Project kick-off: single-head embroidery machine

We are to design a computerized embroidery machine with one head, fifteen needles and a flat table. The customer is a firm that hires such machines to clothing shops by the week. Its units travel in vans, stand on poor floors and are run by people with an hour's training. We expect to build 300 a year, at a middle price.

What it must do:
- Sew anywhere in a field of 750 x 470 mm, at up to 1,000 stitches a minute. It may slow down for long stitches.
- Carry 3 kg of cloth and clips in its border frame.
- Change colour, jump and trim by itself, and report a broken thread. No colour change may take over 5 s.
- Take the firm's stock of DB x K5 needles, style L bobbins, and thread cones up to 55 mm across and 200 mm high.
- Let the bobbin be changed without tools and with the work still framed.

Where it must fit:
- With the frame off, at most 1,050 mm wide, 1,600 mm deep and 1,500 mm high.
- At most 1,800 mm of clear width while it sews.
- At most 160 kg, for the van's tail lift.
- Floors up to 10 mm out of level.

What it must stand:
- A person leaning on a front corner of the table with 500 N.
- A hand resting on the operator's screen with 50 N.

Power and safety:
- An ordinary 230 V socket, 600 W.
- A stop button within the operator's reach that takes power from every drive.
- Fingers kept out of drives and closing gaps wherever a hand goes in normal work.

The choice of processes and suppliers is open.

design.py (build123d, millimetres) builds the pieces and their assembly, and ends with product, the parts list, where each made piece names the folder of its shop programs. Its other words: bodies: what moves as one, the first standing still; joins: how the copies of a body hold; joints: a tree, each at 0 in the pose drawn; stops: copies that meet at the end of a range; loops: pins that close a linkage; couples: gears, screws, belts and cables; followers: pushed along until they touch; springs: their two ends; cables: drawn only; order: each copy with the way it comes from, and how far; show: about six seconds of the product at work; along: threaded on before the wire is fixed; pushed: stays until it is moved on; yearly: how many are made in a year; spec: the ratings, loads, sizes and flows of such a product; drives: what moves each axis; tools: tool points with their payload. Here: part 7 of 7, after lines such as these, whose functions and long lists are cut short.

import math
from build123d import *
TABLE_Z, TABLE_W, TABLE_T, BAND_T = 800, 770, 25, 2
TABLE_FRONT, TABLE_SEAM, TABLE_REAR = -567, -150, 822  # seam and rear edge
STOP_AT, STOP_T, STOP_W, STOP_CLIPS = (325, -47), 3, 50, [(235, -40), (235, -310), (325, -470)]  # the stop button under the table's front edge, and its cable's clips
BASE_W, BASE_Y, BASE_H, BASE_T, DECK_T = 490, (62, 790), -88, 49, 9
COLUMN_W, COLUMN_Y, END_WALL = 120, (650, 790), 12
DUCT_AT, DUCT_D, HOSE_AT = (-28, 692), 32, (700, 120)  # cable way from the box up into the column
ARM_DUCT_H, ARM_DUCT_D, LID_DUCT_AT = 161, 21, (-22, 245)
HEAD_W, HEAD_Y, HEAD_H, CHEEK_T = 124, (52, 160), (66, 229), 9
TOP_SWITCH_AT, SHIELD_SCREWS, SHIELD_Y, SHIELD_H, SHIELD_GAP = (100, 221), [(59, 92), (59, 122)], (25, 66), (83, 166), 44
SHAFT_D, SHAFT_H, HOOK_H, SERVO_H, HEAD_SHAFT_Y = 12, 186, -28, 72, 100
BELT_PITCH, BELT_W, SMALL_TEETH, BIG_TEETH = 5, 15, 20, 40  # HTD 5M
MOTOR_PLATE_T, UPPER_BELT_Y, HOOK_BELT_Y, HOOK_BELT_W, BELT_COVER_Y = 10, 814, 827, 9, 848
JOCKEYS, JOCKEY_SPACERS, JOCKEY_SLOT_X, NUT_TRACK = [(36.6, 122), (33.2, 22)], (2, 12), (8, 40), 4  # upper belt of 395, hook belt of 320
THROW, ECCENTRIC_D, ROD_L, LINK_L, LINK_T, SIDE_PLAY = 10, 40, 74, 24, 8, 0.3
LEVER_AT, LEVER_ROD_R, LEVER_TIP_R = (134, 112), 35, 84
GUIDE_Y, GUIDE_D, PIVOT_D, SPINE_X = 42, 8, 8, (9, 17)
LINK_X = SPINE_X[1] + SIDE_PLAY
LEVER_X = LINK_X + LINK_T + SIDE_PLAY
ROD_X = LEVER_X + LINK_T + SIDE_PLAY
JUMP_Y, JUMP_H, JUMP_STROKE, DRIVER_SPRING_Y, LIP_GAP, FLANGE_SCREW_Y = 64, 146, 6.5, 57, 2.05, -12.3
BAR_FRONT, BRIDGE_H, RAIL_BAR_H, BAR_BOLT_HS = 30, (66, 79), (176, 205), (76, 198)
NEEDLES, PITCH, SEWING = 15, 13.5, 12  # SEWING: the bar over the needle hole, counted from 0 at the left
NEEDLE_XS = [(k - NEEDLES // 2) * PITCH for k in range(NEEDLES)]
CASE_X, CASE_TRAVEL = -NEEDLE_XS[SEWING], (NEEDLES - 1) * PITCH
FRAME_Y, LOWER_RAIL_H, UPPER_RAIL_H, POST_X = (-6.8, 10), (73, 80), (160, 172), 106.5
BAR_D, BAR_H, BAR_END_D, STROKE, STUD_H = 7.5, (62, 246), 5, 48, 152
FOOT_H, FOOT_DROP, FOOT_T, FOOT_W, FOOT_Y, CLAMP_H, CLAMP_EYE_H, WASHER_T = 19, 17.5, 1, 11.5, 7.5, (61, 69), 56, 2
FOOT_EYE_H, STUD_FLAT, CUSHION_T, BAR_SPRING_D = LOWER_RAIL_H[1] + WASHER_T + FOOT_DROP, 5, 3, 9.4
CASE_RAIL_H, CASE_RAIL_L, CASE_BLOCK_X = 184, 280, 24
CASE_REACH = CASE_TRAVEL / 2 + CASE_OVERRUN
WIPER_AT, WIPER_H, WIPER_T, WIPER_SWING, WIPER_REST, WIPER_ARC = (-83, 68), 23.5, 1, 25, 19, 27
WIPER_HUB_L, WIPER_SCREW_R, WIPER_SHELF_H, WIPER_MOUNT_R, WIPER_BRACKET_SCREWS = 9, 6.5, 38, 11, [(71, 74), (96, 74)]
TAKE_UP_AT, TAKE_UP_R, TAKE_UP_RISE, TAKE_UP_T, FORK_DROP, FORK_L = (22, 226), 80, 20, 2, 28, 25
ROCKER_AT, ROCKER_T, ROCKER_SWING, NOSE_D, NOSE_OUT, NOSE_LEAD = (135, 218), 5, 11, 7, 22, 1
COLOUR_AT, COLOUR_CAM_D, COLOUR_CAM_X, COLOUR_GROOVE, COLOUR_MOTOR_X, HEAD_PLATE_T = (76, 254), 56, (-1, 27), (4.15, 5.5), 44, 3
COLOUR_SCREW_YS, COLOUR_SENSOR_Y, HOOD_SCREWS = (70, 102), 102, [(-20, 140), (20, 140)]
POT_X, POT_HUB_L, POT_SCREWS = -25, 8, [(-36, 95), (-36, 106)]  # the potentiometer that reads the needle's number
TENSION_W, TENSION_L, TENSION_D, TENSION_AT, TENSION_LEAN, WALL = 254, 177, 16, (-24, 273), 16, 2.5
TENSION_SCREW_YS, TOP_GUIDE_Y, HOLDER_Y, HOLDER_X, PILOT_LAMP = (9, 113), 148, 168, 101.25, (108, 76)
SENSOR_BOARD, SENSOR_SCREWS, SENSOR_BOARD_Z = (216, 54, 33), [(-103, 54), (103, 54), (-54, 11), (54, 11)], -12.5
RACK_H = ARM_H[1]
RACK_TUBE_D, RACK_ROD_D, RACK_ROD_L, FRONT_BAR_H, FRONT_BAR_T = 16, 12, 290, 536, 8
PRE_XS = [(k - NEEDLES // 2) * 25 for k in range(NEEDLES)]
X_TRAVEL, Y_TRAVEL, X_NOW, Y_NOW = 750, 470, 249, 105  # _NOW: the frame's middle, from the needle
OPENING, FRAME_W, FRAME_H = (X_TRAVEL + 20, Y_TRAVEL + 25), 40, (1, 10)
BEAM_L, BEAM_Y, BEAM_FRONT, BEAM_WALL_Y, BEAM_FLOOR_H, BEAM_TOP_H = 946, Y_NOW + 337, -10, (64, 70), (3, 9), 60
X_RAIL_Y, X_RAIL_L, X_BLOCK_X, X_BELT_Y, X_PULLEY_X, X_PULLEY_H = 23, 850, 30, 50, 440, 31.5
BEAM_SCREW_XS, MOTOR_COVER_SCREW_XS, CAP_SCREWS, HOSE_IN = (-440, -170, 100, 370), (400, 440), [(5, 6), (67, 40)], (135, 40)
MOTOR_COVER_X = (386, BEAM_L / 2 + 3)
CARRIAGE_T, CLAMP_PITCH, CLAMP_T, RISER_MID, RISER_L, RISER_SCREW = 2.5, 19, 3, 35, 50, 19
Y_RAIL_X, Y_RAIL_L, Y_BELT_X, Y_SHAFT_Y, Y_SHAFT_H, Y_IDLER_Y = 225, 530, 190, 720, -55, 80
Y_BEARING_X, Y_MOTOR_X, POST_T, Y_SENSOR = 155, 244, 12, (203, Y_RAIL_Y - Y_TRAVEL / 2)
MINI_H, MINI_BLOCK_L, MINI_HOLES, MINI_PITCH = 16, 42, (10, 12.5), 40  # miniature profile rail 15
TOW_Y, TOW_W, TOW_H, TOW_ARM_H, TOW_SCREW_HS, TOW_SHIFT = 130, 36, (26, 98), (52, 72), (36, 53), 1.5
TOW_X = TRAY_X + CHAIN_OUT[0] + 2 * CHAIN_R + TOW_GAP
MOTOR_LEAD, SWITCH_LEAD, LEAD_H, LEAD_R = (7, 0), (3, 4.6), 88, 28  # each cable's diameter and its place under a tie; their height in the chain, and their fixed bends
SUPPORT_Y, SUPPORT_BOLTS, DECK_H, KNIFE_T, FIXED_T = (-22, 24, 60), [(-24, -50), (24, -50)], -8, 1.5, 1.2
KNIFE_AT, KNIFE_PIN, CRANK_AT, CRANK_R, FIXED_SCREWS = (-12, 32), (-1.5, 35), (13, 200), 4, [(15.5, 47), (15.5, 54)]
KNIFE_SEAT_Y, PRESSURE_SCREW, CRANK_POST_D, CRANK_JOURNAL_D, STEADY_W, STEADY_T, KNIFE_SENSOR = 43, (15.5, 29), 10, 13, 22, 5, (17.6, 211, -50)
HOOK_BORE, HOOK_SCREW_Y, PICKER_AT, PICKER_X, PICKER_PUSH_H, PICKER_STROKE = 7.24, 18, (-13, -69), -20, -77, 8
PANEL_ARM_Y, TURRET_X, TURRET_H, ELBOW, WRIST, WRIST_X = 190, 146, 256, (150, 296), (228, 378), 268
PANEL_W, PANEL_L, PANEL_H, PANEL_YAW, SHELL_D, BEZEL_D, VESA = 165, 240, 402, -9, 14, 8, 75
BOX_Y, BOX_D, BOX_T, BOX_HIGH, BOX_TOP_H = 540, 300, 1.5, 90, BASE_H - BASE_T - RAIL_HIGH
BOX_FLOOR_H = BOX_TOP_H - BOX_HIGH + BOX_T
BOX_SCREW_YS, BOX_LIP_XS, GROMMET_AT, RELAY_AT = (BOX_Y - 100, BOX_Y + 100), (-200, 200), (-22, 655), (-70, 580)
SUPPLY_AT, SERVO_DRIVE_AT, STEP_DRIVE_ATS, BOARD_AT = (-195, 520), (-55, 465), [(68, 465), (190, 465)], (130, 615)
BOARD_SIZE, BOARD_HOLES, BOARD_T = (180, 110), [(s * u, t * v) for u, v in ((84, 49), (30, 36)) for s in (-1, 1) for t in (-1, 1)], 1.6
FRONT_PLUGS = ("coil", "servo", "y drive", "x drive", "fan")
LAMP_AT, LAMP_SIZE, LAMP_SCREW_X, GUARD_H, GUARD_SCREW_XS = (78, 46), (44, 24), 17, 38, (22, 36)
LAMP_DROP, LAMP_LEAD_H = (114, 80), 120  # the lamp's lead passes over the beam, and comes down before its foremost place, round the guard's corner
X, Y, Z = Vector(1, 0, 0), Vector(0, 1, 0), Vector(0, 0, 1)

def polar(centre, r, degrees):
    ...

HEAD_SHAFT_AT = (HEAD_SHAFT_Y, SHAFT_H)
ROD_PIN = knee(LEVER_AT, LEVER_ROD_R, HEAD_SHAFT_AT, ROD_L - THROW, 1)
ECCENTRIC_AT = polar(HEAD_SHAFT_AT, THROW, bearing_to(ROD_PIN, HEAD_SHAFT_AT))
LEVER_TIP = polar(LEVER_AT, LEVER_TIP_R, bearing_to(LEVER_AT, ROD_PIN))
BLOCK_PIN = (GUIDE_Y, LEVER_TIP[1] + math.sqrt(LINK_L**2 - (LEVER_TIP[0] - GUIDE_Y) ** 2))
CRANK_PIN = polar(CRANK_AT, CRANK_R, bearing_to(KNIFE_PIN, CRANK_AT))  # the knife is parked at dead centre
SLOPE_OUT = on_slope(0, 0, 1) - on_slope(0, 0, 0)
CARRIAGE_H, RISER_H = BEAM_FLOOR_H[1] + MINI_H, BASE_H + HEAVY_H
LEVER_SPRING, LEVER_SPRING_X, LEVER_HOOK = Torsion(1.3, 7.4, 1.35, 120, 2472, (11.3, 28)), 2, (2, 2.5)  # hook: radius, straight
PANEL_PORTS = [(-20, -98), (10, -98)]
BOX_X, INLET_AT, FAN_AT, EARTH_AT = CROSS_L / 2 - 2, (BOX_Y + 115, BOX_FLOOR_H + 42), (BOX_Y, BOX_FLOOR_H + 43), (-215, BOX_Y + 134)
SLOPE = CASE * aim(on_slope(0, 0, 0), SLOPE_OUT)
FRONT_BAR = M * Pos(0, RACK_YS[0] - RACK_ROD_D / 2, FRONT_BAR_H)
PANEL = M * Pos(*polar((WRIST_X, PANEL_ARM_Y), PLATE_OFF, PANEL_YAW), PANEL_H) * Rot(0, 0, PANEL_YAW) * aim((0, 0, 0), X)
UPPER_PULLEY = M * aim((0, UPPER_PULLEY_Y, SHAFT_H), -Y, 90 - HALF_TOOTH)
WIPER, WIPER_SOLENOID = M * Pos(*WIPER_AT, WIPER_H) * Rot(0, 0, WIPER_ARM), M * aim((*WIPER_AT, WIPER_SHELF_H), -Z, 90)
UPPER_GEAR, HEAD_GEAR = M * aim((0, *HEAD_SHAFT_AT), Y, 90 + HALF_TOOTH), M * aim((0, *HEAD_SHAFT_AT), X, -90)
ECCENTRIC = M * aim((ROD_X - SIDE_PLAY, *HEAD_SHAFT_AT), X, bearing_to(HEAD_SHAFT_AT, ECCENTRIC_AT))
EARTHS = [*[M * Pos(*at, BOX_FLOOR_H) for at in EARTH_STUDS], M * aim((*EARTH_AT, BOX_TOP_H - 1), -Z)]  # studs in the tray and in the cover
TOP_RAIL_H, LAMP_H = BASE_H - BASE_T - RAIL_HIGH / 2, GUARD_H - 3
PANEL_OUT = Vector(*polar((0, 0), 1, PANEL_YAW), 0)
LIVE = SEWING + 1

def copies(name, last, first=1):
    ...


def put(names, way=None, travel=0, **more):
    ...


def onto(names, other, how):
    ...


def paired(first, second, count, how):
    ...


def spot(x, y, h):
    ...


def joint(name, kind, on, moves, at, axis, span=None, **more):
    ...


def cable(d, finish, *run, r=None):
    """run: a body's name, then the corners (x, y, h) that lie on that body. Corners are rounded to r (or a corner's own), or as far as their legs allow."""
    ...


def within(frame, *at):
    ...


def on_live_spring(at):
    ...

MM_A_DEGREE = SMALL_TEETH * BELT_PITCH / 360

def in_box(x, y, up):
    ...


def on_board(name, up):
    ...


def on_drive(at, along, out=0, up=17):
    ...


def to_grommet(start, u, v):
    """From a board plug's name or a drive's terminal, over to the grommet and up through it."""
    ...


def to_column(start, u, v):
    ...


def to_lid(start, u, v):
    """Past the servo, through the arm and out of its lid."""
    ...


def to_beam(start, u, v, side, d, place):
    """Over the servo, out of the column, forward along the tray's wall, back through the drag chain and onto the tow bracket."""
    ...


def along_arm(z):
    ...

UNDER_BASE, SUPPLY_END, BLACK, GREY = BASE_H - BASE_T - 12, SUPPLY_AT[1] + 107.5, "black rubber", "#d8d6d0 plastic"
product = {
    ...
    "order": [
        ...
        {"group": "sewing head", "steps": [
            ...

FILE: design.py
            {"group": "take-up drive", "steps": [
                put(["Rocker-1"]), put(["Pivot bush-2"], X, 20), put(["Cam follower-1"], -X, 20), put(["Take-up cam-1"], -X, 20),
            ]},
            put(["@take-up drive"], Z, 110), put(["Head shaft-1"], X, 160), put(copies("Pivot collar", 2), -Z, 70), put(copies("Pivot collar", 4, 3), Z, 30),
            put(copies("Pivot shaft", 2), -X, 130), put(copies("Pivot collar screw", 2), -Y, 9), put(copies("Pivot collar screw", 4, 3), Z, 9),
            put(["Gear screw-2"], -HEAD_GEAR.x_axis.direction, 60), put(["Cam screw-1"], Z, 9), put(["Cam screw-2"], ECCENTRIC.x_axis.direction, 9), put(["Shaft collar-4"], -X, 20),
            put(["Collar screw-4"], Z, 12), put(["Needle-up switch-1"], X, 40), put(["Switch nut-4"], X, 20), put(["Handwheel-1"], X, 30), put(["Handwheel screw-1"], Z, 10),
            put(["Jump solenoid-1", "Jump plunger-1"], -X, 70), put(["Bridge-1"], -Y, 40), put(["Rail bar-1"], -Y, 50), put(["Oil felt-1"], -Y, 40),
            put(copies("Bridge bolt", 2), -Y, 35),
            put(copies("Rail bar bolt", 2), -Y, 30), put(["Left shield-1"], -X, 50), put(["Right shield-1"], X, 50), put(copies("Shield screw", 2), -X, 11),
            put(copies("Shield screw", 4, 3), X, 11), put(["Guide shaft-1"], Z, 140), put(["Guide shaft screw-1"], -Y, 11),
            put(["Case rail-1", *copies("Case block", 2)], -Y, 40), put(copies("Case rail screw", 6, 4), -Y, 17),
            put(copies("Case rail screw", 3), -Y, 17, aside=dict.fromkeys(copies("Case block", 2), [120, 0, 0])), put(copies("Case stop", 2), -Y, 30),
            put(["Slide plate-1"], -Y, 30), put(copies("Slide plate screw", 8), -Y, 13),
            {"group": "colour change", "steps": [
                put(["Colour block-1"]), put(["Colour motor-1", "Colour motor rotor-1"], X, 40), put(copies("Colour motor screw", 4), -X, 17),
                put(["Colour switch-1"], X, 30), put(["Switch nut-3"], -X, 12), put(["Colour cam-1"], -X, 30), put(["Colour knob-1"], X, 30), put(["Colour screw-1"], -Z, 11),
                put(["Colour screw-2"], Z, 11), put(["Head plate-1"], -Z, 20), put(copies("Colour block screw", 2), -Z, 13),
                {"group": "potentiometer", "steps": [
                    put(["Potentiometer bracket-1"]), put(["Potentiometer-1", "Potentiometer shaft-1"], -X, 30), put(["Potentiometer nut-1"], X, 30),
                ]},
                put(["@potentiometer"], -X, 50), put(copies("Potentiometer screw", 2), Z, 9), put(["Colour screw-3"], Z, 11),
            ]},
            put(["@colour change"], Z, 40), put(copies("Head plate screw", 4), Z, 15), put(["Head pan-1"], -Z, 10), put(copies("Head pan screw", 4), -Z, 11),
            put(["Hood-1"], Z, 70), put(copies("Hood screw", 2), Z, 9),
            {"group": "needle case", "steps": [
                put(["Needle case-1"]), put(["Side plate-1"], -X, 20), put(copies("Take-up shaft", 2), X, 30), put(["Left spacer-1"], X, 240),
                *[put([f"{name}-{k + 1}"], X, 240 - k * PITCH) for k in range(NEEDLES) for name in ("Take-up lever", "Eyelet", "Take-up hub", "Lever spring")],
                put(["Right spacer-1"], X, 30), put(["Lever buffer-1"], X, 240), put(["Side plate-2"], X, 20), put(copies("Case dowel", 2), Y, 15),
                put(["Colour rack-1"], Z, 190), put(copies("Side plate screw", 4), -X, 19), put(copies("Side plate screw", 8, 5), X, 19),
                put(copies("Foot pad", 15), -Y, 40), put(copies("Presser foot", 15), -Y, 40), put(copies("Foot spring", 15), -Y, 40), put(copies("Bar stud", 15), -Y, 50),
                *[put(copies("Cushion", NEEDLES)[first::2], -Y, 40) for first in (0, 1)], put(copies("Foot washer", 15), -Y, 40), put(copies("Needle clamp", 15), -Y, 40),
                put(copies("Needle bar", 15), Z, 210), put(copies("Stud screw", 15), -Y, 10), put(copies("Return spring", 15), Z, 100), put(copies("Bar screw", 15), Z, 13),
                put(copies("Needle", 15), -Z, 55), put(copies("Needle screw", 15), -Y, 10), put(["Slot plate-1"], Y, 30),
                put(["Lower rail-1"], Y, 30), put(copies("Slot plate screw", 2), Y, 13), put(copies("Lower rail screw", 3), Y, 17), put(["Thread keeper-1"], Y, 20),
                put(copies("Keeper screw", 2), Y, 13), put(["Keeper tape-1"], -Z, 10),
            ]},
            put(["@needle case"], -Y, 80), put(copies("Case screw", 2), -Y, 25), put(["Case guide-1"], path=[[0, 0, -9], [0, 60, 0]]),
            put(copies("Case guide screw", 2), -Z, 17),
            {"group": "lamp", "steps": [
                put(["Lamp guard-1"]), put(copies("Lamp spacer", 2), -Z, 10), put(["Lamp board-1"], -Z, 10), put(copies("Lamp screw", 2), -Z, 15),
                put(copies("Lamp nut", 2), Z, 10),
            ]},
            put(["@lamp"], X, 90), put(copies("Guard screw", 2), -Z, 13),
            {"group": "wiper", "steps": [
                put(["Wiper bracket-1"]), put(["Wiper solenoid-1", "Wiper armature-1"], Z, 60), put(copies("Wiper screw", 4, 3), -Z, 11), put(["Wiper hub-1"], -Z, 15),
                put(["Wiper hub screw-1"], WIPER.y_axis.direction, 11), put(["Wiper-1"], -Z, 10), put(copies("Wiper screw", 2), -Z, 11),
            ]},
            put(["@wiper"], -Z, 60), put(copies("Wiper bracket screw", 2), -X, 15), put(["Face plate-1"], -Y, 30), put(["Take-up cover-1"], (0, *polar((0, 0), 1, 180 - TAKE_UP_RISE)), 50),
            put(copies("Take-up cover screw", 2), -Y, 30),
            {"group": "check springs", "steps": [
                put(["Check rod-1"]), *[put([f"Check spring-{k + 1}"], X, 210 - k * PITCH) for k in range(NEEDLES)], put(["Check rail-1"], -Z, 20),
                put(["Check rod screw-1"], -X, 15), put(["Check rod screw-2"], X, 15),
            ]},
            put(["@check springs"], -Y, 30), put(["Middle guide-1"], -Y, 30), put(["Lower guide-1"], -Y, 30), put(["Thread guide-1"], -Y, 10), put(copies("Face screw", 10), -Y, 13),
            put(["Holding spring-1"], -Y, 20), put(copies("Holding spring screw", 2), -Y, 12),
        ]},
        put(["@sewing head"], -Y, 200), put(copies("Arm bolt", 4), Y, 30), put(["Shaft collar-3"], Y, 70), put(["Collar screw-3"], Z, 50),

        {"group": "servo", "steps": [
            put(["Motor plate-1"]), put([*copies("Rear bearing outer", 2), *copies("Rear bearing inner", 2)], -Y, 12), put(["Servo-1", "Servo rotor-1"], -Y, 60),
            put(copies("Servo screw", 4), -Y, 19), put(["Servo key-1"], path=[[0, 0, -5], [0, 30, 0]]), put(["Twin pulley-1"], Y, 50), put(["Twin pulley screw-1"], X, 60),
            put(copies("Jockey nut", 2), -Y, 10), put(["Jockey washer-1"], Y, 10), put(["Jockey spacer-1"], Y, 10), put([*copies("Jockey", 2), *copies("Jockey axle", 2)], Y, 40),
            put(["Upper jockey screw-1"], Y, 45), put(["Hook jockey screw-1"], Y, 55),
        ]},
        put(copies("Column dowel", 2), Y, 20), put(["@servo"], Y, 140), put(copies("Motor plate screw", 6), Y, 25), put(["Hook pulley-1"], Y, 40),
        put(["Hook pulley screw-1"], -X, 11), put(["Upper pulley-1"], Y, 40), put(["Upper pulley screw-1"], UPPER_PULLEY.x_axis.direction, 11),
        # with the jockeys at the inner ends of their slots the belts have 15 and 19 of slack to pass the flanges; pushing them out tensions the belts
        put(["Upper belt-1"], in_place="wound"), put(["Hook belt-1"], in_place="wound"), put(["Belt cover-1"], Y, 70), put(copies("Belt cover screw", 2), -X, 13),
        put(copies("Belt cover screw", 4, 3), X, 13),
        {"group": "drag chain", "steps": [
            put(["Chain tray-1"]), put(["Drag chain-1"], Z, 90), put(copies("Chain screw", 2), X, 30), put(copies("Chain nut", 2), -X, 15),
        ]},
        put(["@drag chain"], X, 450), put(copies("Chain tray screw", 4), X, 17), put(["Tow bracket-1"], Z, 90), put(copies("Tow washer", 2), Y, 10),
        put(copies("Tow screw", 2), Y, 15), put(copies("Cable tie", 6), in_place="tied"),
        {"group": "tension base", "steps": [
            put(["Tension base-1"]), put(copies("Tension post", 15), -SLOPE_OUT, 40), put(copies("Tension seat", 15), SLOPE_OUT, 30),
            put(copies("Tension disc", 15), SLOPE_OUT, 30), put(copies("Tension spring", 15), SLOPE_OUT, 30), put(copies("Tension knob", 15), SLOPE_OUT, 25),
            put(copies("Tension lock nut", 15), SLOPE_OUT, 20),
            put(copies("Thread wheel", 15), SLOPE_OUT, 20), put(copies("Wheel magnet", 15), -SLOPE_OUT, 15), put(["Pilot lamp-1"], -SLOPE_OUT, 20),
            put(["Sensor board-1"], -SLOPE_OUT, 15), put(copies("Sensor board screw", 4), -SLOPE_OUT, 14), put(["Thread guide-2"], SLOPE_OUT, 20),
            put(copies("Top guide screw", 2), SLOPE_OUT, 14), put(["Tube holder-1"], SLOPE_OUT, 20), put(copies("Holder screw", 2), SLOPE_OUT, 24),
        ]},
        put(["@tension base"], SLOPE_OUT, 30), put(copies("Tension base screw", 4), SLOPE_OUT, 25), put(["Arm lid-1"], Z, 20), put(["Lid grommet-1"], Z, 10),
        put(copies("Lid screw", 4), Z, 15), put(copies("Rack bar", 2), Z, 20), put(["Spool plate-1"], Z, 20), put(copies("Rack bolt", 4), Z, 30),
        put(copies("Spool pin", 15), Z, 20), put(["White spool-1"], Z, 70), put(["Orange spool-1"], Z, 70), put(copies("Rack tube", 4), Z, 20),
        put(copies("Rack tube screw", 2), -X, 11), put(copies("Rack tube screw", 4, 3), X, 11), put(copies("Rack collar", 4), Z, 20), put(copies("Rack rod", 4), Z, 140),
        put(copies("Rack collar screw", 4), Y, 11),
        {"group": "pre-tensioners", "steps": [
            put(["Front bar-1"]), put(copies("Tension post", 30, 16), Y, 40), put(copies("Tension seat", 30, 16), -Y, 30), put(copies("Tension disc", 30, 16), -Y, 30),
            put(copies("Pre-tension spring", 15), -Y, 30), put(copies("Pre-tension nut", 15), -Y, 20), put(copies("Tension lock nut", 30, 16), -Y, 20),
        ]},
        put(["@pre-tensioners"], -Y, 30), put(copies("Front bar screw", 2), -Y, 21), put(["Rack top-1"], Z, 30), put(copies("Rack top screw", 4), Z, 11),
        {"group": "panel arm", "steps": [
            put(["Panel bracket-1"]), put(["Arm foot-1", "Arm turret-1", "Arm link-1", "Arm knuckle-1", "Arm plate-1"], Z, 30), put(["Arm foot bolt-1"], -Z, 21),
        ]},
        put(["@panel arm"], Z, 80), put(copies("Bracket bolt", 4), Z, 21),
        {"group": "panel", "steps": [
            put(["Panel shell-1"]),
            {"group": "screen", "steps": [
                put(["Panel bezel-1"]), put(["Display-1"], -PANEL_OUT, 20),
            ]},
            put(["@screen"], PANEL_OUT, 30), put(copies("Panel screw", 4), -PANEL_OUT, 24),
        ]},
        put(["@panel"], PANEL_OUT, 50), put(copies("Vesa screw", 4), -PANEL_OUT, 18),
        {"group": "control box", "steps": [
            put(["Box tray-1"]), put(copies("Board standoff", 8), -Z, 15), put(["Main board-1"], Z, 100), put(copies("Board screw", 8), Z, 11),
            put(["Power supply-1"], Z, 100), put(copies("Supply screw", 4), -Z, 11), put(["Servo drive-1"], Z, 100), put(copies("Stepper drive", 2), Z, 100),
            put(["Stop relay-1"], Z, 100), put(copies("Drive screw", 8), -Z, 13), put(copies("Drive nut", 8), Z, 10), put(["Mains inlet-1"], -X, 40),
            put(["Fan-1"], Z, 90), put(copies("Fan screw", 4), X, 18), put(copies("Earth screw", 3), -Z, 13), put(copies("Earth washer", 3), Z, 90),
            put(copies("Earth terminal", 3), Z, 90), put(copies("Earth nut", 3), Z, 15),
            {"group": "box cover", "steps": [
                put(["Box cover-1"]), put(["Earth screw-4"], Z, 12), put(["Earth washer-4"], -Z, 12), put(["Earth terminal-4"], -Z, 12), put(["Earth nut-4"], -Z, 12),
            ]},
            put(["@box cover"], Z, 100), put(["Grommet-1"], Z, 10), put(copies("Box cover screw", 2), -Y, 12), put(copies("Box cover screw", 4, 3), Y, 12),
        ]},
        put(["@control box"], path=[[0, 0, -30], [720, 0, 0]]), put(copies("Box screw", 2), path=[[0, 0, -18], [-200, 0, 0]]),
        put(copies("Box screw", 4, 3), path=[[0, 0, -18], [200, 0, 0]]),
        {"group": "frame", "steps": [
            put(copies("Long rail", 2)), put(copies("Short rail", 2), Z, 20), put(copies("Corner plate", 4), Z, 20), put(copies("Corner screw", 16), Z, 13),
            put(copies("Long glide", 2), -Z, 10), put(copies("Short glide", 2), -Z, 10), put(["Cloth-1"], in_place="wound"), put(copies("Short clip", 4), Z, 20),
            put(copies("Long clip", 4), Z, 20),
        ]},
        put(["@frame"], -Y, 1000), put(copies("Frame screw", 3), Z, 15),
    ],
    "joins": [
        # set screws and the screws of bars, driver, idlers and belt blocks go in with thread lock; the stand is MAG welded
        *[[f"Cross rail-{k}", f"Leg-{2 * k - s}", "weld"] for k in (1, 2) for s in (0, 1)],
        *[[f"Side rail-{k}", f"Leg-{(k - 1) % 2 + end}", "weld"] for k in (1, 2, 3, 4) for end in (1, 3)],
        *onto(["Side rail-3", "Side rail-4"], "Bearer-1", "weld"), *onto(["Leg-3", "Leg-4"], "Bearer-2", "weld"),
        *paired("Leg sole", "Leg", 4, "weld"), *paired("Leg cap", "Leg", 4, "weld"), *paired("Table stay", "Leg", 2, "weld"),
        *onto(copies("Side band", 2), "Main table-1", "glue"), ["Front band-1", "Front table-1", "glue"],
        ["Tube insert-1", "Prop tube-1", "press"], *paired("Stay plug", "Table stay", 2, "press"),  # they grip by soft ribs, which are not drawn
        # outer rings have 0.02 of interference; inner rings are a push fit with retaining compound, between collars and hubs
        *[[f"{bearing} {ring}-{k}", seat, "press"] for bearing, k, *seats in (
            ("Hook bearing", 1, "Plate support-1", "Hook shaft-1"), ("Column bearing", 1, "Column-1", "Lower shaft-1"), ("Rear bearing", 2, "Motor plate-1", "Lower shaft-1"),
            ("Upper bearing", 1, "Head-1", "Upper shaft-1"), ("Rear bearing", 1, "Motor plate-1", "Upper shaft-1"),
            ("Head bearing", 1, "Head-1", "Head shaft-1"), ("Head bearing", 2, "Head-1", "Head shaft-1"), ("Rod bearing", 1, "Drive rod-1", "Eccentric-1"),
            ("Cross bearing", 1, "Bearing block-1", "Cross shaft-1"), ("Cross bearing", 2, "Bearing block-2", "Cross shaft-1")) for ring, seat in zip(("outer", "inner"), seats)],
        ["Crank pin-1", "Knife crank-1", "press"], ["Knife pin-1", "Moving knife-1", "press"], ["Shoulder pin-1", "Plate support-1", "press"], ["Crank flag-1", "Knife crank-1", "press"],
        *onto([*copies("Base dowel", 4), *copies("Rail pin", 2)], "Base-1", "press"), *onto(copies("Support dowel", 2), "Bed-1", "press"),
        *onto(copies("Column dowel", 2), "Column-1", "press"), *onto(copies("Arm dowel", 4), "Arm-1", "press"), *onto(copies("Case dowel", 2), "Needle case-1", "press"),
        ["Link bearing-1", "Drive rod-1", "press"], ["Link bearing-2", "Drive lever-1", "press"], ["Link bearing-3", "Drive link-1", "press"],  # packed with grease
        ["Oil felt-1", "Rail bar-1", "glue"], ["Keeper tape-1", "Thread keeper-1", "glue"], ["Bobbin hatch-1", "Main table-1", "rests"],
        *paired("Eyelet", "Take-up lever", NEEDLES, "glue"), *onto(copies("Foot pad", NEEDLES), "Needle case-1", "glue"),
        *paired("Long glide", "Long rail", 2, "glue"), *paired("Short glide", "Short rail", 2, "glue"),
        *onto(copies("Y stop", 4), "Base-1", "press"), *onto(copies("X stop", 2), "Beam-1", "press"), *onto(copies("Case stop", 2), "Rail bar-1", "press"),
        ["Pivot bush-1", "Drive lever-1", "press"], ["Pivot bush-2", "Rocker-1", "press"], ["Cam follower-1", "Rocker-1", "press"], *onto(copies("Pivot shaft", 2), "Head-1", "press"),
        ["Link pin-1", "Drive lever-1", "press"], ["Link pin-2", "Drive link-1", "press"], ["Link pin-3", "Driver block-1", "press"],
        *onto(copies("Side plate", 2), "Take-up shaft-1", "press"), *onto(copies("Side plate", 2), "Take-up shaft-2", "press"),
        *paired("Wheel magnet", "Thread wheel", NEEDLES, "glue"), ["Pilot lamp-1", "Tension base-1", "glue"],
        *onto(copies("Spool pin", NEEDLES), "Spool plate-1", "press"), *onto(["White spool-1", "Orange spool-1"], "Spool plate-1", "rests"), *paired("Rack collar", "Rack tube", 4, "glue"),
        ["Display-1", "Panel bezel-1", "glue"],
        *onto(copies("Board standoff", len(BOARD_HOLES)), "Box tray-1", "press"),  # self-clinching, drawn without their heads
        ["Mains inlet-1", "Box tray-1", "snap"], ["Grommet-1", "Box cover-1", "snap"],
        ["Lid grommet-1", "Arm-1", "snap"], ["Hose grommet-1", "Motor cover-1", "snap"], ["Column bush-1", "Column-1", "snap"],
        ["Conduit-1", "Base-1", "glue"], *onto(copies("Cable clip", 3), "Beam-1", "glue"),
        ["Cable clip-4", "Main table-1", "glue"], *onto(copies("Cable clip", 6, 5), "Front table-1", "glue"),
        *onto(copies("Cable tie", 4), "Chain tray-1", "tie"), *onto(copies("Cable tie", 6, 5), "Tow bracket-1", "tie"),
        # rubber sleeves and rings are stretched over their pins, not pressed
        *paired("Y buffer", "Y stop", 4, "press"), *paired("X buffer", "X stop", 2, "press"), *paired("Cushion", "Needle bar", NEEDLES, "press"),
        ["Lever buffer-1", "Take-up shaft-2", "press"],
        *[[f"{size} clip-{k}", f"{size} rail-{(k + 1) // 2}", "snap"] for size in ("Long", "Short") for k in (1, 2, 3, 4)],
    ],
    "joints": [
        joint("y", "slide", "stand", "beam", (Y_RAIL_X, BEAM_Y + RISER_MID, RISER_H), Y, (-Y_TRAVEL / 2 - Y_NOW, Y_TRAVEL / 2 - Y_NOW)),
        joint("y shaft", "hinge", "stand", "y shaft", (0, Y_SHAFT_Y, Y_SHAFT_H), X),
        joint("left idler", "hinge", "stand", "left idler", (-Y_BELT_X, Y_IDLER_Y, Y_SHAFT_H), X),
        joint("right idler", "hinge", "stand", "right idler", (Y_BELT_X, Y_IDLER_Y, Y_SHAFT_H), X),
        joint("x", "slide", "beam", "carriage", (X_NOW, BEAM_Y + X_RAIL_Y, CARRIAGE_H), X, (-X_TRAVEL / 2 - X_NOW, X_TRAVEL / 2 - X_NOW)),
        joint("x motor", "hinge", "beam", "x motor", (X_PULLEY_X, BEAM_Y + X_BELT_Y, X_PULLEY_H), Y),
        joint("x idler", "hinge", "beam", "x idler", (-X_PULLEY_X, BEAM_Y + X_BELT_Y, X_PULLEY_H), Y),
        joint("main", "hinge", "stand", "upper shaft", (0, HEAD_Y[1], SHAFT_H), -Y),
        joint("servo rotor", "hinge", "stand", "servo rotor", (0, COLUMN_Y[1], SERVO_H), -Y),
        joint("hook", "hinge", "stand", "hook", (0, SUPPORT_Y[2], HOOK_H), -Y),
        *[joint(name, "hinge", "stand", name, (x, y, h), -Y) for name, (x, h), y in zip(("upper jockey", "hook jockey"), JOCKEYS, (UPPER_BELT_Y, HOOK_BELT_Y))],
        joint("head shaft", "hinge", "stand", "head shaft", (0, *HEAD_SHAFT_AT), X),
        joint("rod", "hinge", "head shaft", "rod", (ROD_X + LINK_T / 2, *ECCENTRIC_AT), X),
        joint("lever", "hinge", "stand", "lever", (LEVER_X + LINK_T / 2, *LEVER_AT), X),
        joint("link", "hinge", "lever", "link", (LEVER_X + LINK_T / 2, *LEVER_TIP), X),
        joint("block", "slide", "stand", "block", (0, GUIDE_Y, STUD_H), Z, (-STROKE - 0.5, 0)),
        joint("driver", "hinge", "block", "driver", (0, GUIDE_Y, STUD_H), Z, (-17, 0)),
        joint("jump", "slide", "stand", "jump", (-HEAD_W / 2, JUMP_Y, JUMP_H), X, (0, JUMP_STROKE)),
        joint("rocker", "hinge", "stand", "rocker", (-PITCH / 2, *ROCKER_AT), X, (-ROCKER_SWING - 0.5, 0)),
        joint("colour", "slide", "stand", "case", (CASE_X, BAR_FRONT - MINI_H, CASE_RAIL_H), X, (-CASE_REACH - CASE_X, CASE_REACH - CASE_X)),
        joint("colour cam", "hinge", "stand", "colour cam", (COLOUR_MOTOR_X, *COLOUR_AT), X),
        joint("needle", "slide", "case", "bar", (0, 0, STUD_H), Z, (-STROKE - 0.5, 0)),
        joint("foot", "slide", "case", "foot", (0, 0, FOOT_EYE_H), Z, (-FOOT_DROP, 0)),
        joint("take-up", "hinge", "case", "take-up", (-PITCH / 2, *TAKE_UP_AT), X, (0, 50)),
        joint("wiper", "hinge", "stand", "wiper", (*WIPER_AT, WIPER_SHELF_H + 2), -Z, (0, WIPER_SWING)),
        joint("trimmer", "hinge", "stand", "crank", (*CRANK_AT, DECK_H), Z, (0, 180)),
        joint("knife rod", "hinge", "crank", "knife rod", (*CRANK_PIN, DECK_H + 2), Z),
        joint("knife", "hinge", "stand", "knife", (*KNIFE_AT, DECK_H + 1), Z),
        joint("picker plunger", "slide", "stand", "picker plunger", (PICKER_X + 8, SUPPORT_Y[1] - 10, PICKER_PUSH_H), -Y, (0, PICKER_STROKE)),
        joint("picker", "hinge", "stand", "picker", (PICKER_X, *PICKER_AT), X),
        joint("arm swivel", "hinge", "stand", "turret", (TURRET_X, PANEL_ARM_Y, TURRET_H + 10), Z, (-45, 30), holds_by=["Arm foot-1", "Arm turret-1"]),
        joint("arm lift", "hinge", "turret", "arm link", (ELBOW[0], PANEL_ARM_Y, ELBOW[1]), Y, (-10, 20), holds_by=["Arm turret-1", "Arm link-1"]),
        joint("panel tilt", "hinge", "arm link", "knuckle", (WRIST[0], PANEL_ARM_Y, WRIST[1]), Y, (-25, 10), holds_by=["Arm link-1", "Arm knuckle-1"]),
        joint("panel turn", "hinge", "knuckle", "panel", (WRIST_X, PANEL_ARM_Y, WRIST[1]), Z, (-45, 60), holds_by=["Arm knuckle-1", "Arm plate-1"]),
    ],
    "stops": [
        {"joint": "y", "at": -Y_TRAVEL / 2 - Y_NOW, "between": ["Y block-1", "Y buffer-1"]}, {"joint": "y", "at": Y_TRAVEL / 2 - Y_NOW, "between": ["Y block-1", "Y buffer-2"]},
        {"joint": "x", "at": -X_TRAVEL / 2 - X_NOW, "between": ["X block-1", "X buffer-1"]}, {"joint": "x", "at": X_TRAVEL / 2 - X_NOW, "between": ["X block-2", "X buffer-2"]},
        {"joint": "colour", "at": -CASE_REACH - CASE_X, "between": ["Case block-1", "Case stop-1"]}, {"joint": "colour", "at": CASE_REACH - CASE_X, "between": ["Case block-2", "Case stop-2"]},
    ],
    "loops": [
        {"between": ["rod", "lever"], "at": spot(ROD_X + LINK_T / 2, *ROD_PIN), "axis": list(X)},
        {"between": ["link", "block"], "at": spot(LINK_X + LINK_T / 2, *BLOCK_PIN), "axis": list(X)},
        {"between": ["knife rod", "knife"], "at": spot(*KNIFE_PIN, DECK_H + 2), "axis": list(Z)},
        {"between": ["picker", "picker plunger"], "type": "slot", "at": spot(PICKER_X + KNIFE_T / 2, PICKER_AT[0], PICKER_PUSH_H), "axis": list(X), "along": list(Z)},
    ],
    "couples": [
        {"follows": "servo rotor", "drive": "main", "ratio": BIG_TEETH / SMALL_TEETH, "between": ["Twin pulley-1", "Upper pulley-1"], "belt": "Upper belt-1"},
        {"follows": "hook", "drive": "servo rotor", "between": ["Hook pulley-1", "Twin pulley-1"], "belt": "Hook belt-1"},
        {"follows": "upper jockey", "drive": "servo rotor", "between": ["Jockey-1", "Twin pulley-1"], "belt": "Upper belt-1"},
        {"follows": "hook jockey", "drive": "servo rotor", "between": ["Jockey-2", "Twin pulley-1"], "belt": "Hook belt-1"},
        {"follows": "head shaft", "drive": "main", "ratio": 1, "between": ["Mitre gear-2", "Mitre gear-1"]},
        {"follows": "y shaft", "drive": "y", "ratio": -1 / MM_A_DEGREE, "between": ["Y pulley-1", "Belt block-2"], "belt": "Y belt-1"},
        {"follows": "left idler", "drive": "y shaft", "between": ["Idler-1", "Y pulley-1"], "belt": "Y belt-1"},
        {"follows": "right idler", "drive": "y shaft", "between": ["Idler-2", "Y pulley-2"], "belt": "Y belt-2"},
        {"follows": "x motor", "drive": "x", "ratio": -1 / MM_A_DEGREE, "between": ["X pulley-1", "Belt block-1"], "belt": "X belt-1"},
        {"follows": "x idler", "drive": "x motor", "between": ["X idler-1", "X pulley-1"], "belt": "X belt-1"},
        {"follows": "colour cam", "drive": "colour", "ratio": -360 / PITCH, "between": ["Colour cam-1", "Colour rack-1"]},
    ],
    "followers": [
        {"joint": "driver", "between": ["Driver-1", "Jump plunger-1"], "toward": 1},
        {"joint": "rocker", "between": ["Cam follower-1", "Take-up cam-1"], "pushed": True},
        {"joint": "take-up", "between": [f"Take-up lever-{LIVE}", "Rocker-1"], "pushed": True},
        {"joint": "needle", "between": [f"Bar stud-{LIVE}", "Driver-1"], "toward": 1},
        {"joint": "foot", "between": [f"Presser foot-{LIVE}", f"Foot washer-{LIVE}"], "toward": -1},
    ],
    "springs": [
        {"copy": f"Return spring-{LIVE}", "from": ["case", spot(0, 0, UPPER_RAIL_H[1])], "to": ["bar", spot(0, 0, BAR_H[1])]},
        {"copy": f"Foot spring-{LIVE}", "from": ["foot", spot(0, 0, FOOT_EYE_H + FOOT_T)], "to": ["bar", spot(0, 0, STUD_H - STUD_FLAT)]},
        {"copy": f"Lever spring-{LIVE}", "from": ["take-up", on_live_spring(LEVER_SPRING.first)], "to": ["case", on_live_spring(LEVER_SPRING.last)]},
        {"copy": "Driver spring-1", "from": ["driver", spot(2, DRIVER_SPRING_Y, JUMP_H)], "to": ["block", spot(SPINE_X[0] + 5, DRIVER_SPRING_Y, JUMP_H)]},
    ],
    "drives": [
        {"joint": "main", "by": ["Servo-1", "Servo rotor-1"], "rated": 2.4, "peak": 6, "speed": 6000},
        {"joint": "x", "by": ["X motor-1", "X motor rotor-1"], "rated": 60, "peak": 115, "speed": 400},
        {"joint": "y", "by": ["Y motor-1", "Y motor rotor-1"], "rated": 94, "peak": 180, "speed": 400},
        {"joint": "colour", "by": ["Colour motor-1", "Colour motor rotor-1"], "rated": 45, "peak": 90, "speed": 45},
        {"joint": "trimmer", "by": ["Trimmer motor-1", "Trimmer motor rotor-1"], "rated": 0.2, "peak": 0.42, "speed": 900},
        {"joint": "jump", "by": ["Jump solenoid-1", "Jump plunger-1"], "rated": 6, "peak": 12, "speed": 300},
        {"joint": "picker plunger", "by": ["Picker solenoid-1", "Picker plunger-1"], "rated": 3, "peak": 6, "speed": 150},
        {"joint": "wiper", "by": ["Wiper solenoid-1", "Wiper armature-1"], "rated": 0.04, "peak": 0.08, "speed": 400},
    ],
    "tools": [{"on": "Long rail-1", "at": spot(X_NOW, Y_NOW + OPENING[1] / 2, FRAME_H[1]), "payload_kg": 3}],
    # Rails: 230 V 6.3 A, from the inlet through its fuse and switch to the power supply; its earth goes to studs in the box's tray and cover.
    #   36 V 16.6 A, from the power supply to the main board (fused 2 A and 4 A) and to the stop relay; each drive has its own return.
    #   36 V switched, from the stop relay (30 A) to the servo drive (15 A), both stepper drives (5.6 A) and the board's motor and solenoid outputs.
    #   12 V 2.5 A (panel, lamp, fan, switches, relay coil), 5 V 0.5 A (sensor board) and 3.3 V 0.2 A (processor), from the main board.
    # Servo, its encoder and the needle-up switch (once a stitch, as the encoder's index comes twice): servo drive.
    # X and Y motors: a stepper drive each. Colour and trimmer motors: a 2.2 A driver each on the main board.
    # The X motor and the X switch have high-flex cables, which run in the drag chain and are tied at both of its ends.
    # Jump, picker and wiper solenoids, lamp: a transistor each on the main board. X, Y, colour and knife switches, the potentiometer, and the sensor board with its pilot lamp: board inputs.
    # The main shaft starts only with the knife parked and the case at a needle. Stitches over 2.5 long are sewn slower, so that the X and Y motors keep within their rated force.
    # The stop button lies in series with the relay's coil, so it cuts every drive; the board reads it too. No axis has a brake. The fan is always on.
    "cables": [
        *[cable(3.6, "#f2f0ea plastic", "stand", within(FRONT_BAR, pre - 9, -FRONT_BAR_T / 2, -2), within(FRONT_BAR, pre - 9, -FRONT_BAR_T / 2, -95),
                "case", within(SLOPE, x, HOLDER_Y + 75, 5), within(SLOPE, x, HOLDER_Y + 14, 5), r=70) for pre, x in zip(PRE_XS, NEEDLE_XS)],  # thread tubes
        *[cable(2.4, f"{colour} plastic", "stand", (22 - BOX_X - BOX_T / 2, INLET_AT[0] + v, INLET_AT[1]), (x, INLET_AT[0] + v, INLET_AT[1]), in_box(x, SUPPLY_END - 8, 40), in_box(x, SUPPLY_END - 8, 24))
          for colour, v, x in (("brown", -10, -243), ("blue", 0, -232))],  # live and neutral
        cable(2.4, "green plastic", "stand", (22 - BOX_X - BOX_T / 2, INLET_AT[0] + 10, INLET_AT[1]), in_box(-180, INLET_AT[0] + 10, 42), *[within(EARTHS[1], x, 0, 2.8) for x in (35, 18)]),
        cable(2.4, "green plastic", "stand", in_box(-221, SUPPLY_END - 8, 24), in_box(-221, SUPPLY_END - 8, 38), *[within(EARTHS[2], x, 0, z) for x, z in ((35, 38), (35, 2.8), (18, 2.8))]),
        cable(2.4, "green plastic", "stand", *[within(at, x, 0, 2.8) for at, x in ((EARTHS[0], 18), (EARTHS[0], 90), (EARTHS[3], 90), (EARTHS[3], 18))]),  # with slack to lift the cover
        *[cable(4, BLACK, "stand", in_box(-163, SUPPLY_END - 8, 24), in_box(-163, SUPPLY_END - 8, up), on_drive(at, 30, -5, up), on_drive(at, 30, -5, 24))
          for up, at in zip((60, 68, 76), (SERVO_DRIVE_AT, *STEP_DRIVE_ATS))],  # the drives' returns
        cable(5, GREY, "stand", in_box(-175, SUPPLY_END - 8, 24), in_box(-175, SUPPLY_END - 8, 62), (*on_board("supply", 0)[:2], BOX_FLOOR_H + 62), on_board("supply", 0)),
        cable(6, "red plastic", "stand", in_box(-152, SUPPLY_END - 8, 24), in_box(-152, SUPPLY_END - 8, 54), in_box(RELAY_AT[0] - 8, RELAY_AT[1] + 16, 54), in_box(RELAY_AT[0] - 8, RELAY_AT[1] + 16, 28)),
        *[cable(5, "red plastic", "stand", in_box(RELAY_AT[0] + u, RELAY_AT[1] - 16, 28), in_box(RELAY_AT[0] + u, RELAY_AT[1] - 16, 72 - u), on_drive(at, 38, -5, 72 - u), on_drive(at, 38, -5, 24))
          for u, at in ((8, SERVO_DRIVE_AT), (0, STEP_DRIVE_ATS[0]), (-8, STEP_DRIVE_ATS[1]))],
        *[cable(3.5, GREY, "stand", on_board(name, 0), on_board(name, 38), in_box(RELAY_AT[0] + 8, RELAY_AT[1] + v, 46), in_box(RELAY_AT[0] + 8, RELAY_AT[1] + v, 28)) for name, v in (("switched", 16), ("coil", 0))],
        *[cable(4, GREY, "stand", on_board(name, 0), on_board(name, 42), on_drive(at, 22, -5, 50), on_drive(at, 22, -5, 24)) for name, at in zip(FRONT_PLUGS[1:], (SERVO_DRIVE_AT, *STEP_DRIVE_ATS))],
        cable(2.5, BLACK, "stand", on_board("fan", 0), on_board("fan", 30), (BOX_X - 40, FAN_AT[0] + 10, FAN_AT[1] + 28), (BOX_X - BOX_T / 2 - 15.5, FAN_AT[0] + 10, FAN_AT[1] + 28)),
        cable(6, BLACK, *to_column((SERVO_DRIVE_AT, 0), 9, -6), (DUCT_AT[0] + 9, DUCT_AT[1] - 6, SERVO_H - 30)),  # servo
        cable(4.5, BLACK, *to_column((SERVO_DRIVE_AT, -25), 10, 3), (DUCT_AT[0] + 10, DUCT_AT[1] + 3, SERVO_H - 30)),  # encoder
        cable(MOTOR_LEAD[0], BLACK, *to_beam((STEP_DRIVE_ATS[1], 0), -2, 10.5, 2, *MOTOR_LEAD), (MOTOR_COVER_X[0] - 18, BEAM_Y + HOSE_IN[0], HOSE_IN[1]), (X_PULLEY_X - 28.2, BEAM_Y + HOSE_IN[0], HOSE_IN[1]), r=45),  # X motor
        cable(SWITCH_LEAD[0], BLACK, *to_beam("x switch", -4, -10, -4, *SWITCH_LEAD), (TOW_X + TOW_W + 12, BEAM_Y + 76, 45),
              (200, BEAM_Y + 73, 45), (-340, BEAM_Y + 73, 45), (-340, BEAM_Y + 115, CARRIAGE_H), (-X_TRAVEL / 2, BEAM_Y + 115, CARRIAGE_H),
              (-X_TRAVEL / 2, BEAM_Y + BEAM_WALL_Y[0] + 30.5, CARRIAGE_H)),
        cable(6, BLACK, *to_grommet((STEP_DRIVE_ATS[0], 0), 15, -1)[:-1], (GROMMET_AT[0] + 15, GROMMET_AT[1] - 1, UNDER_BASE - 10), (265, GROMMET_AT[1] - 1, UNDER_BASE - 10), (265, GROMMET_AT[1] - 1, Y_SHAFT_H),
              (265, Y_SHAFT_Y - 28.2, Y_SHAFT_H)),  # Y motor
        cable(3, BLACK, *to_grommet("y switch", 6, -14), (Y_SENSOR[0], 500, UNDER_BASE), (*Y_SENSOR, UNDER_BASE), (*Y_SENSOR, RISER_H - 43.5)),
        cable(4, BLACK, *to_grommet("trimmer", -1, -16), (CRANK_AT[0], 500, UNDER_BASE - 8), (CRANK_AT[0], CRANK_AT[1] + 15, UNDER_BASE - 8), (CRANK_AT[0], CRANK_AT[1] + 15, BASE_H - 40)),
        cable(3, BLACK, *to_grommet("picker", -9, -13), (-100, 500, UNDER_BASE), (-100, 220, UNDER_BASE), (-100, 185, PICKER_PUSH_H), (-55, 12, PICKER_PUSH_H), (PICKER_X + 0.5, 12, PICKER_PUSH_H)),
        cable(3, BLACK, *to_grommet("knife switch", 12, -11), (105, 500, UNDER_BASE), (105, KNIFE_SENSOR[1], UNDER_BASE), (105, *KNIFE_SENSOR[1:]), (KNIFE_SENSOR[0] + 30, *KNIFE_SENSOR[1:])),
        cable(2.5, BLACK, *to_lid("wiper", -4.4, 6.4), (-86, 156, RACK_H + 25), (-86, 156, 110), (*WIPER_AT, 100), (*WIPER_AT, WIPER_SHELF_H + 22)),
        cable(2.5, BLACK, *to_lid("needle number", 8, 1), (POT_X - 25, 150, COLOUR_AT[1]), (POT_X - 25, COLOUR_AT[0] + 12.5, COLOUR_AT[1])),
        cable(4, BLACK, *to_lid("colour", 0, 5.5), (70, 130, COLOUR_AT[1] + 14), (70, COLOUR_AT[0] + 21.15, COLOUR_AT[1] + 14)),
        cable(3, BLACK, *to_lid("colour switch", 4.6, 2.6), (90, 150, COLOUR_AT[1]), (90, COLOUR_SENSOR_Y, COLOUR_AT[1]), (COLOUR_CAM_X[1] + 41.5, COLOUR_SENSOR_Y, COLOUR_AT[1])),
        cable(2.5, BLACK, *to_lid((SERVO_DRIVE_AT, -38), 6, 5.6), (82, 150, COLOUR_AT[1] + 6), (82, 130, TOP_SWITCH_AT[1]), (82, *TOP_SWITCH_AT), (ROD_X + LINK_T + SIDE_PLAY + 31, *TOP_SWITCH_AT)),  # needle-up switch
        cable(3, BLACK, *to_lid("jump", -4.6, 2.6), (-80, 150, RACK_H + 25), (-80, 150, JUMP_H), (-80, JUMP_Y + 11, JUMP_H)),
        cable(3, BLACK, *to_lid("lamp", 0, 0), (LAMP_AT[0], LID_DUCT_AT[1] - 10, RACK_H + 22), (LAMP_AT[0], LID_DUCT_AT[1] - 10, LAMP_LEAD_H), (*LAMP_DROP, LAMP_LEAD_H),
              *[(*at, LAMP_H - BOARD_T / 2) for at in (LAMP_DROP, (LAMP_AT[0], LAMP_DROP[1]), (LAMP_AT[0], LAMP_AT[1] + LAMP_SIZE[1] / 2))]),
        cable(4.5, GREY, *to_lid("threads", -4.6, -2.9)[:-1], (-26.6, LID_DUCT_AT[1] + 2.9, 400), "case", within(SLOPE, 0, SENSOR_BOARD[2], -40), within(SLOPE, 0, SENSOR_BOARD[2], SENSOR_BOARD_Z - BOARD_T)),  # it rises before the hood
        cable(5, GREY, *to_lid("panel", 4.6, -2.9), *along_arm(-4), "panel", within(PANEL, *PANEL_PORTS[1], -40), within(PANEL, *PANEL_PORTS[1], SHELL_D + BEZEL_D - WALL - 7)),
        cable(3, BLACK, *to_grommet("stop", 14.5, -6), (230, 600, UNDER_BASE), (230, 150, UNDER_BASE), (230, 110, BASE_H - 29), (230, 45, BASE_H - 29),
              *[(x, y, -TABLE_T - 3) for x, y in ((235, -10), (235, -340), (STOP_AT[0], -440), (STOP_AT[0], -495))],
              (STOP_AT[0], -520, STOP_AT[1]), (STOP_AT[0], TABLE_FRONT + 28, STOP_AT[1])),  # over the front bearer and along under the table
        *[cable(1.2, finish, "case", *[within(SLOPE, x + u, y, z) for x, y, z in ((*PILOT_LAMP, -WALL - 1), (*PILOT_LAMP, -11), (92, 66, -11), (92, SENSOR_BOARD[2] + 22, -11.5))])
          for finish, u in (("red plastic", -1.25), (BLACK, 1.25))],  # pilot lamp
    ],
    "show": [
        {"move": {"x": -200, "y": -120}, "seconds": 0.9},
        {"move": {"colour": 5 * PITCH}, "seconds": 0.6}, {"move": {"colour": 0}, "seconds": 0.6},
        {"move": {"main": 720, "x": -220, "y": -110}, "seconds": 1.6, "steady": True},
        {"move": {"jump": JUMP_STROKE}, "seconds": 0.1}, {"move": {"main": 1080, "x": -245}, "seconds": 0.6, "steady": True}, {"move": {"jump": 0}, "seconds": 0.1},
        {"move": {"main": 1440, "x": -250, "y": -105}, "seconds": 0.8, "steady": True},
        {"move": {"trimmer": 180, "picker plunger": PICKER_STROKE}, "seconds": 0.3}, {"move": {"trimmer": 0, "picker plunger": 0}, "seconds": 0.3},
        {"move": {"wiper": WIPER_SWING}, "seconds": 0.2}, {"move": {"wiper": 0}, "seconds": 0.2},
        {"move": {"x": -480, "y": -260}, "seconds": 0.9},
    ],
    "spec": {"grams": 140000, "volts": 230, "watts": 600,
             "loads": [{"on": "Front table-1", "newtons": 500, "way": list(-Z), "at": spot(TABLE_W / 2 - 45, TABLE_FRONT + 40, 0)}]},  # the operator leans on a lobe
}
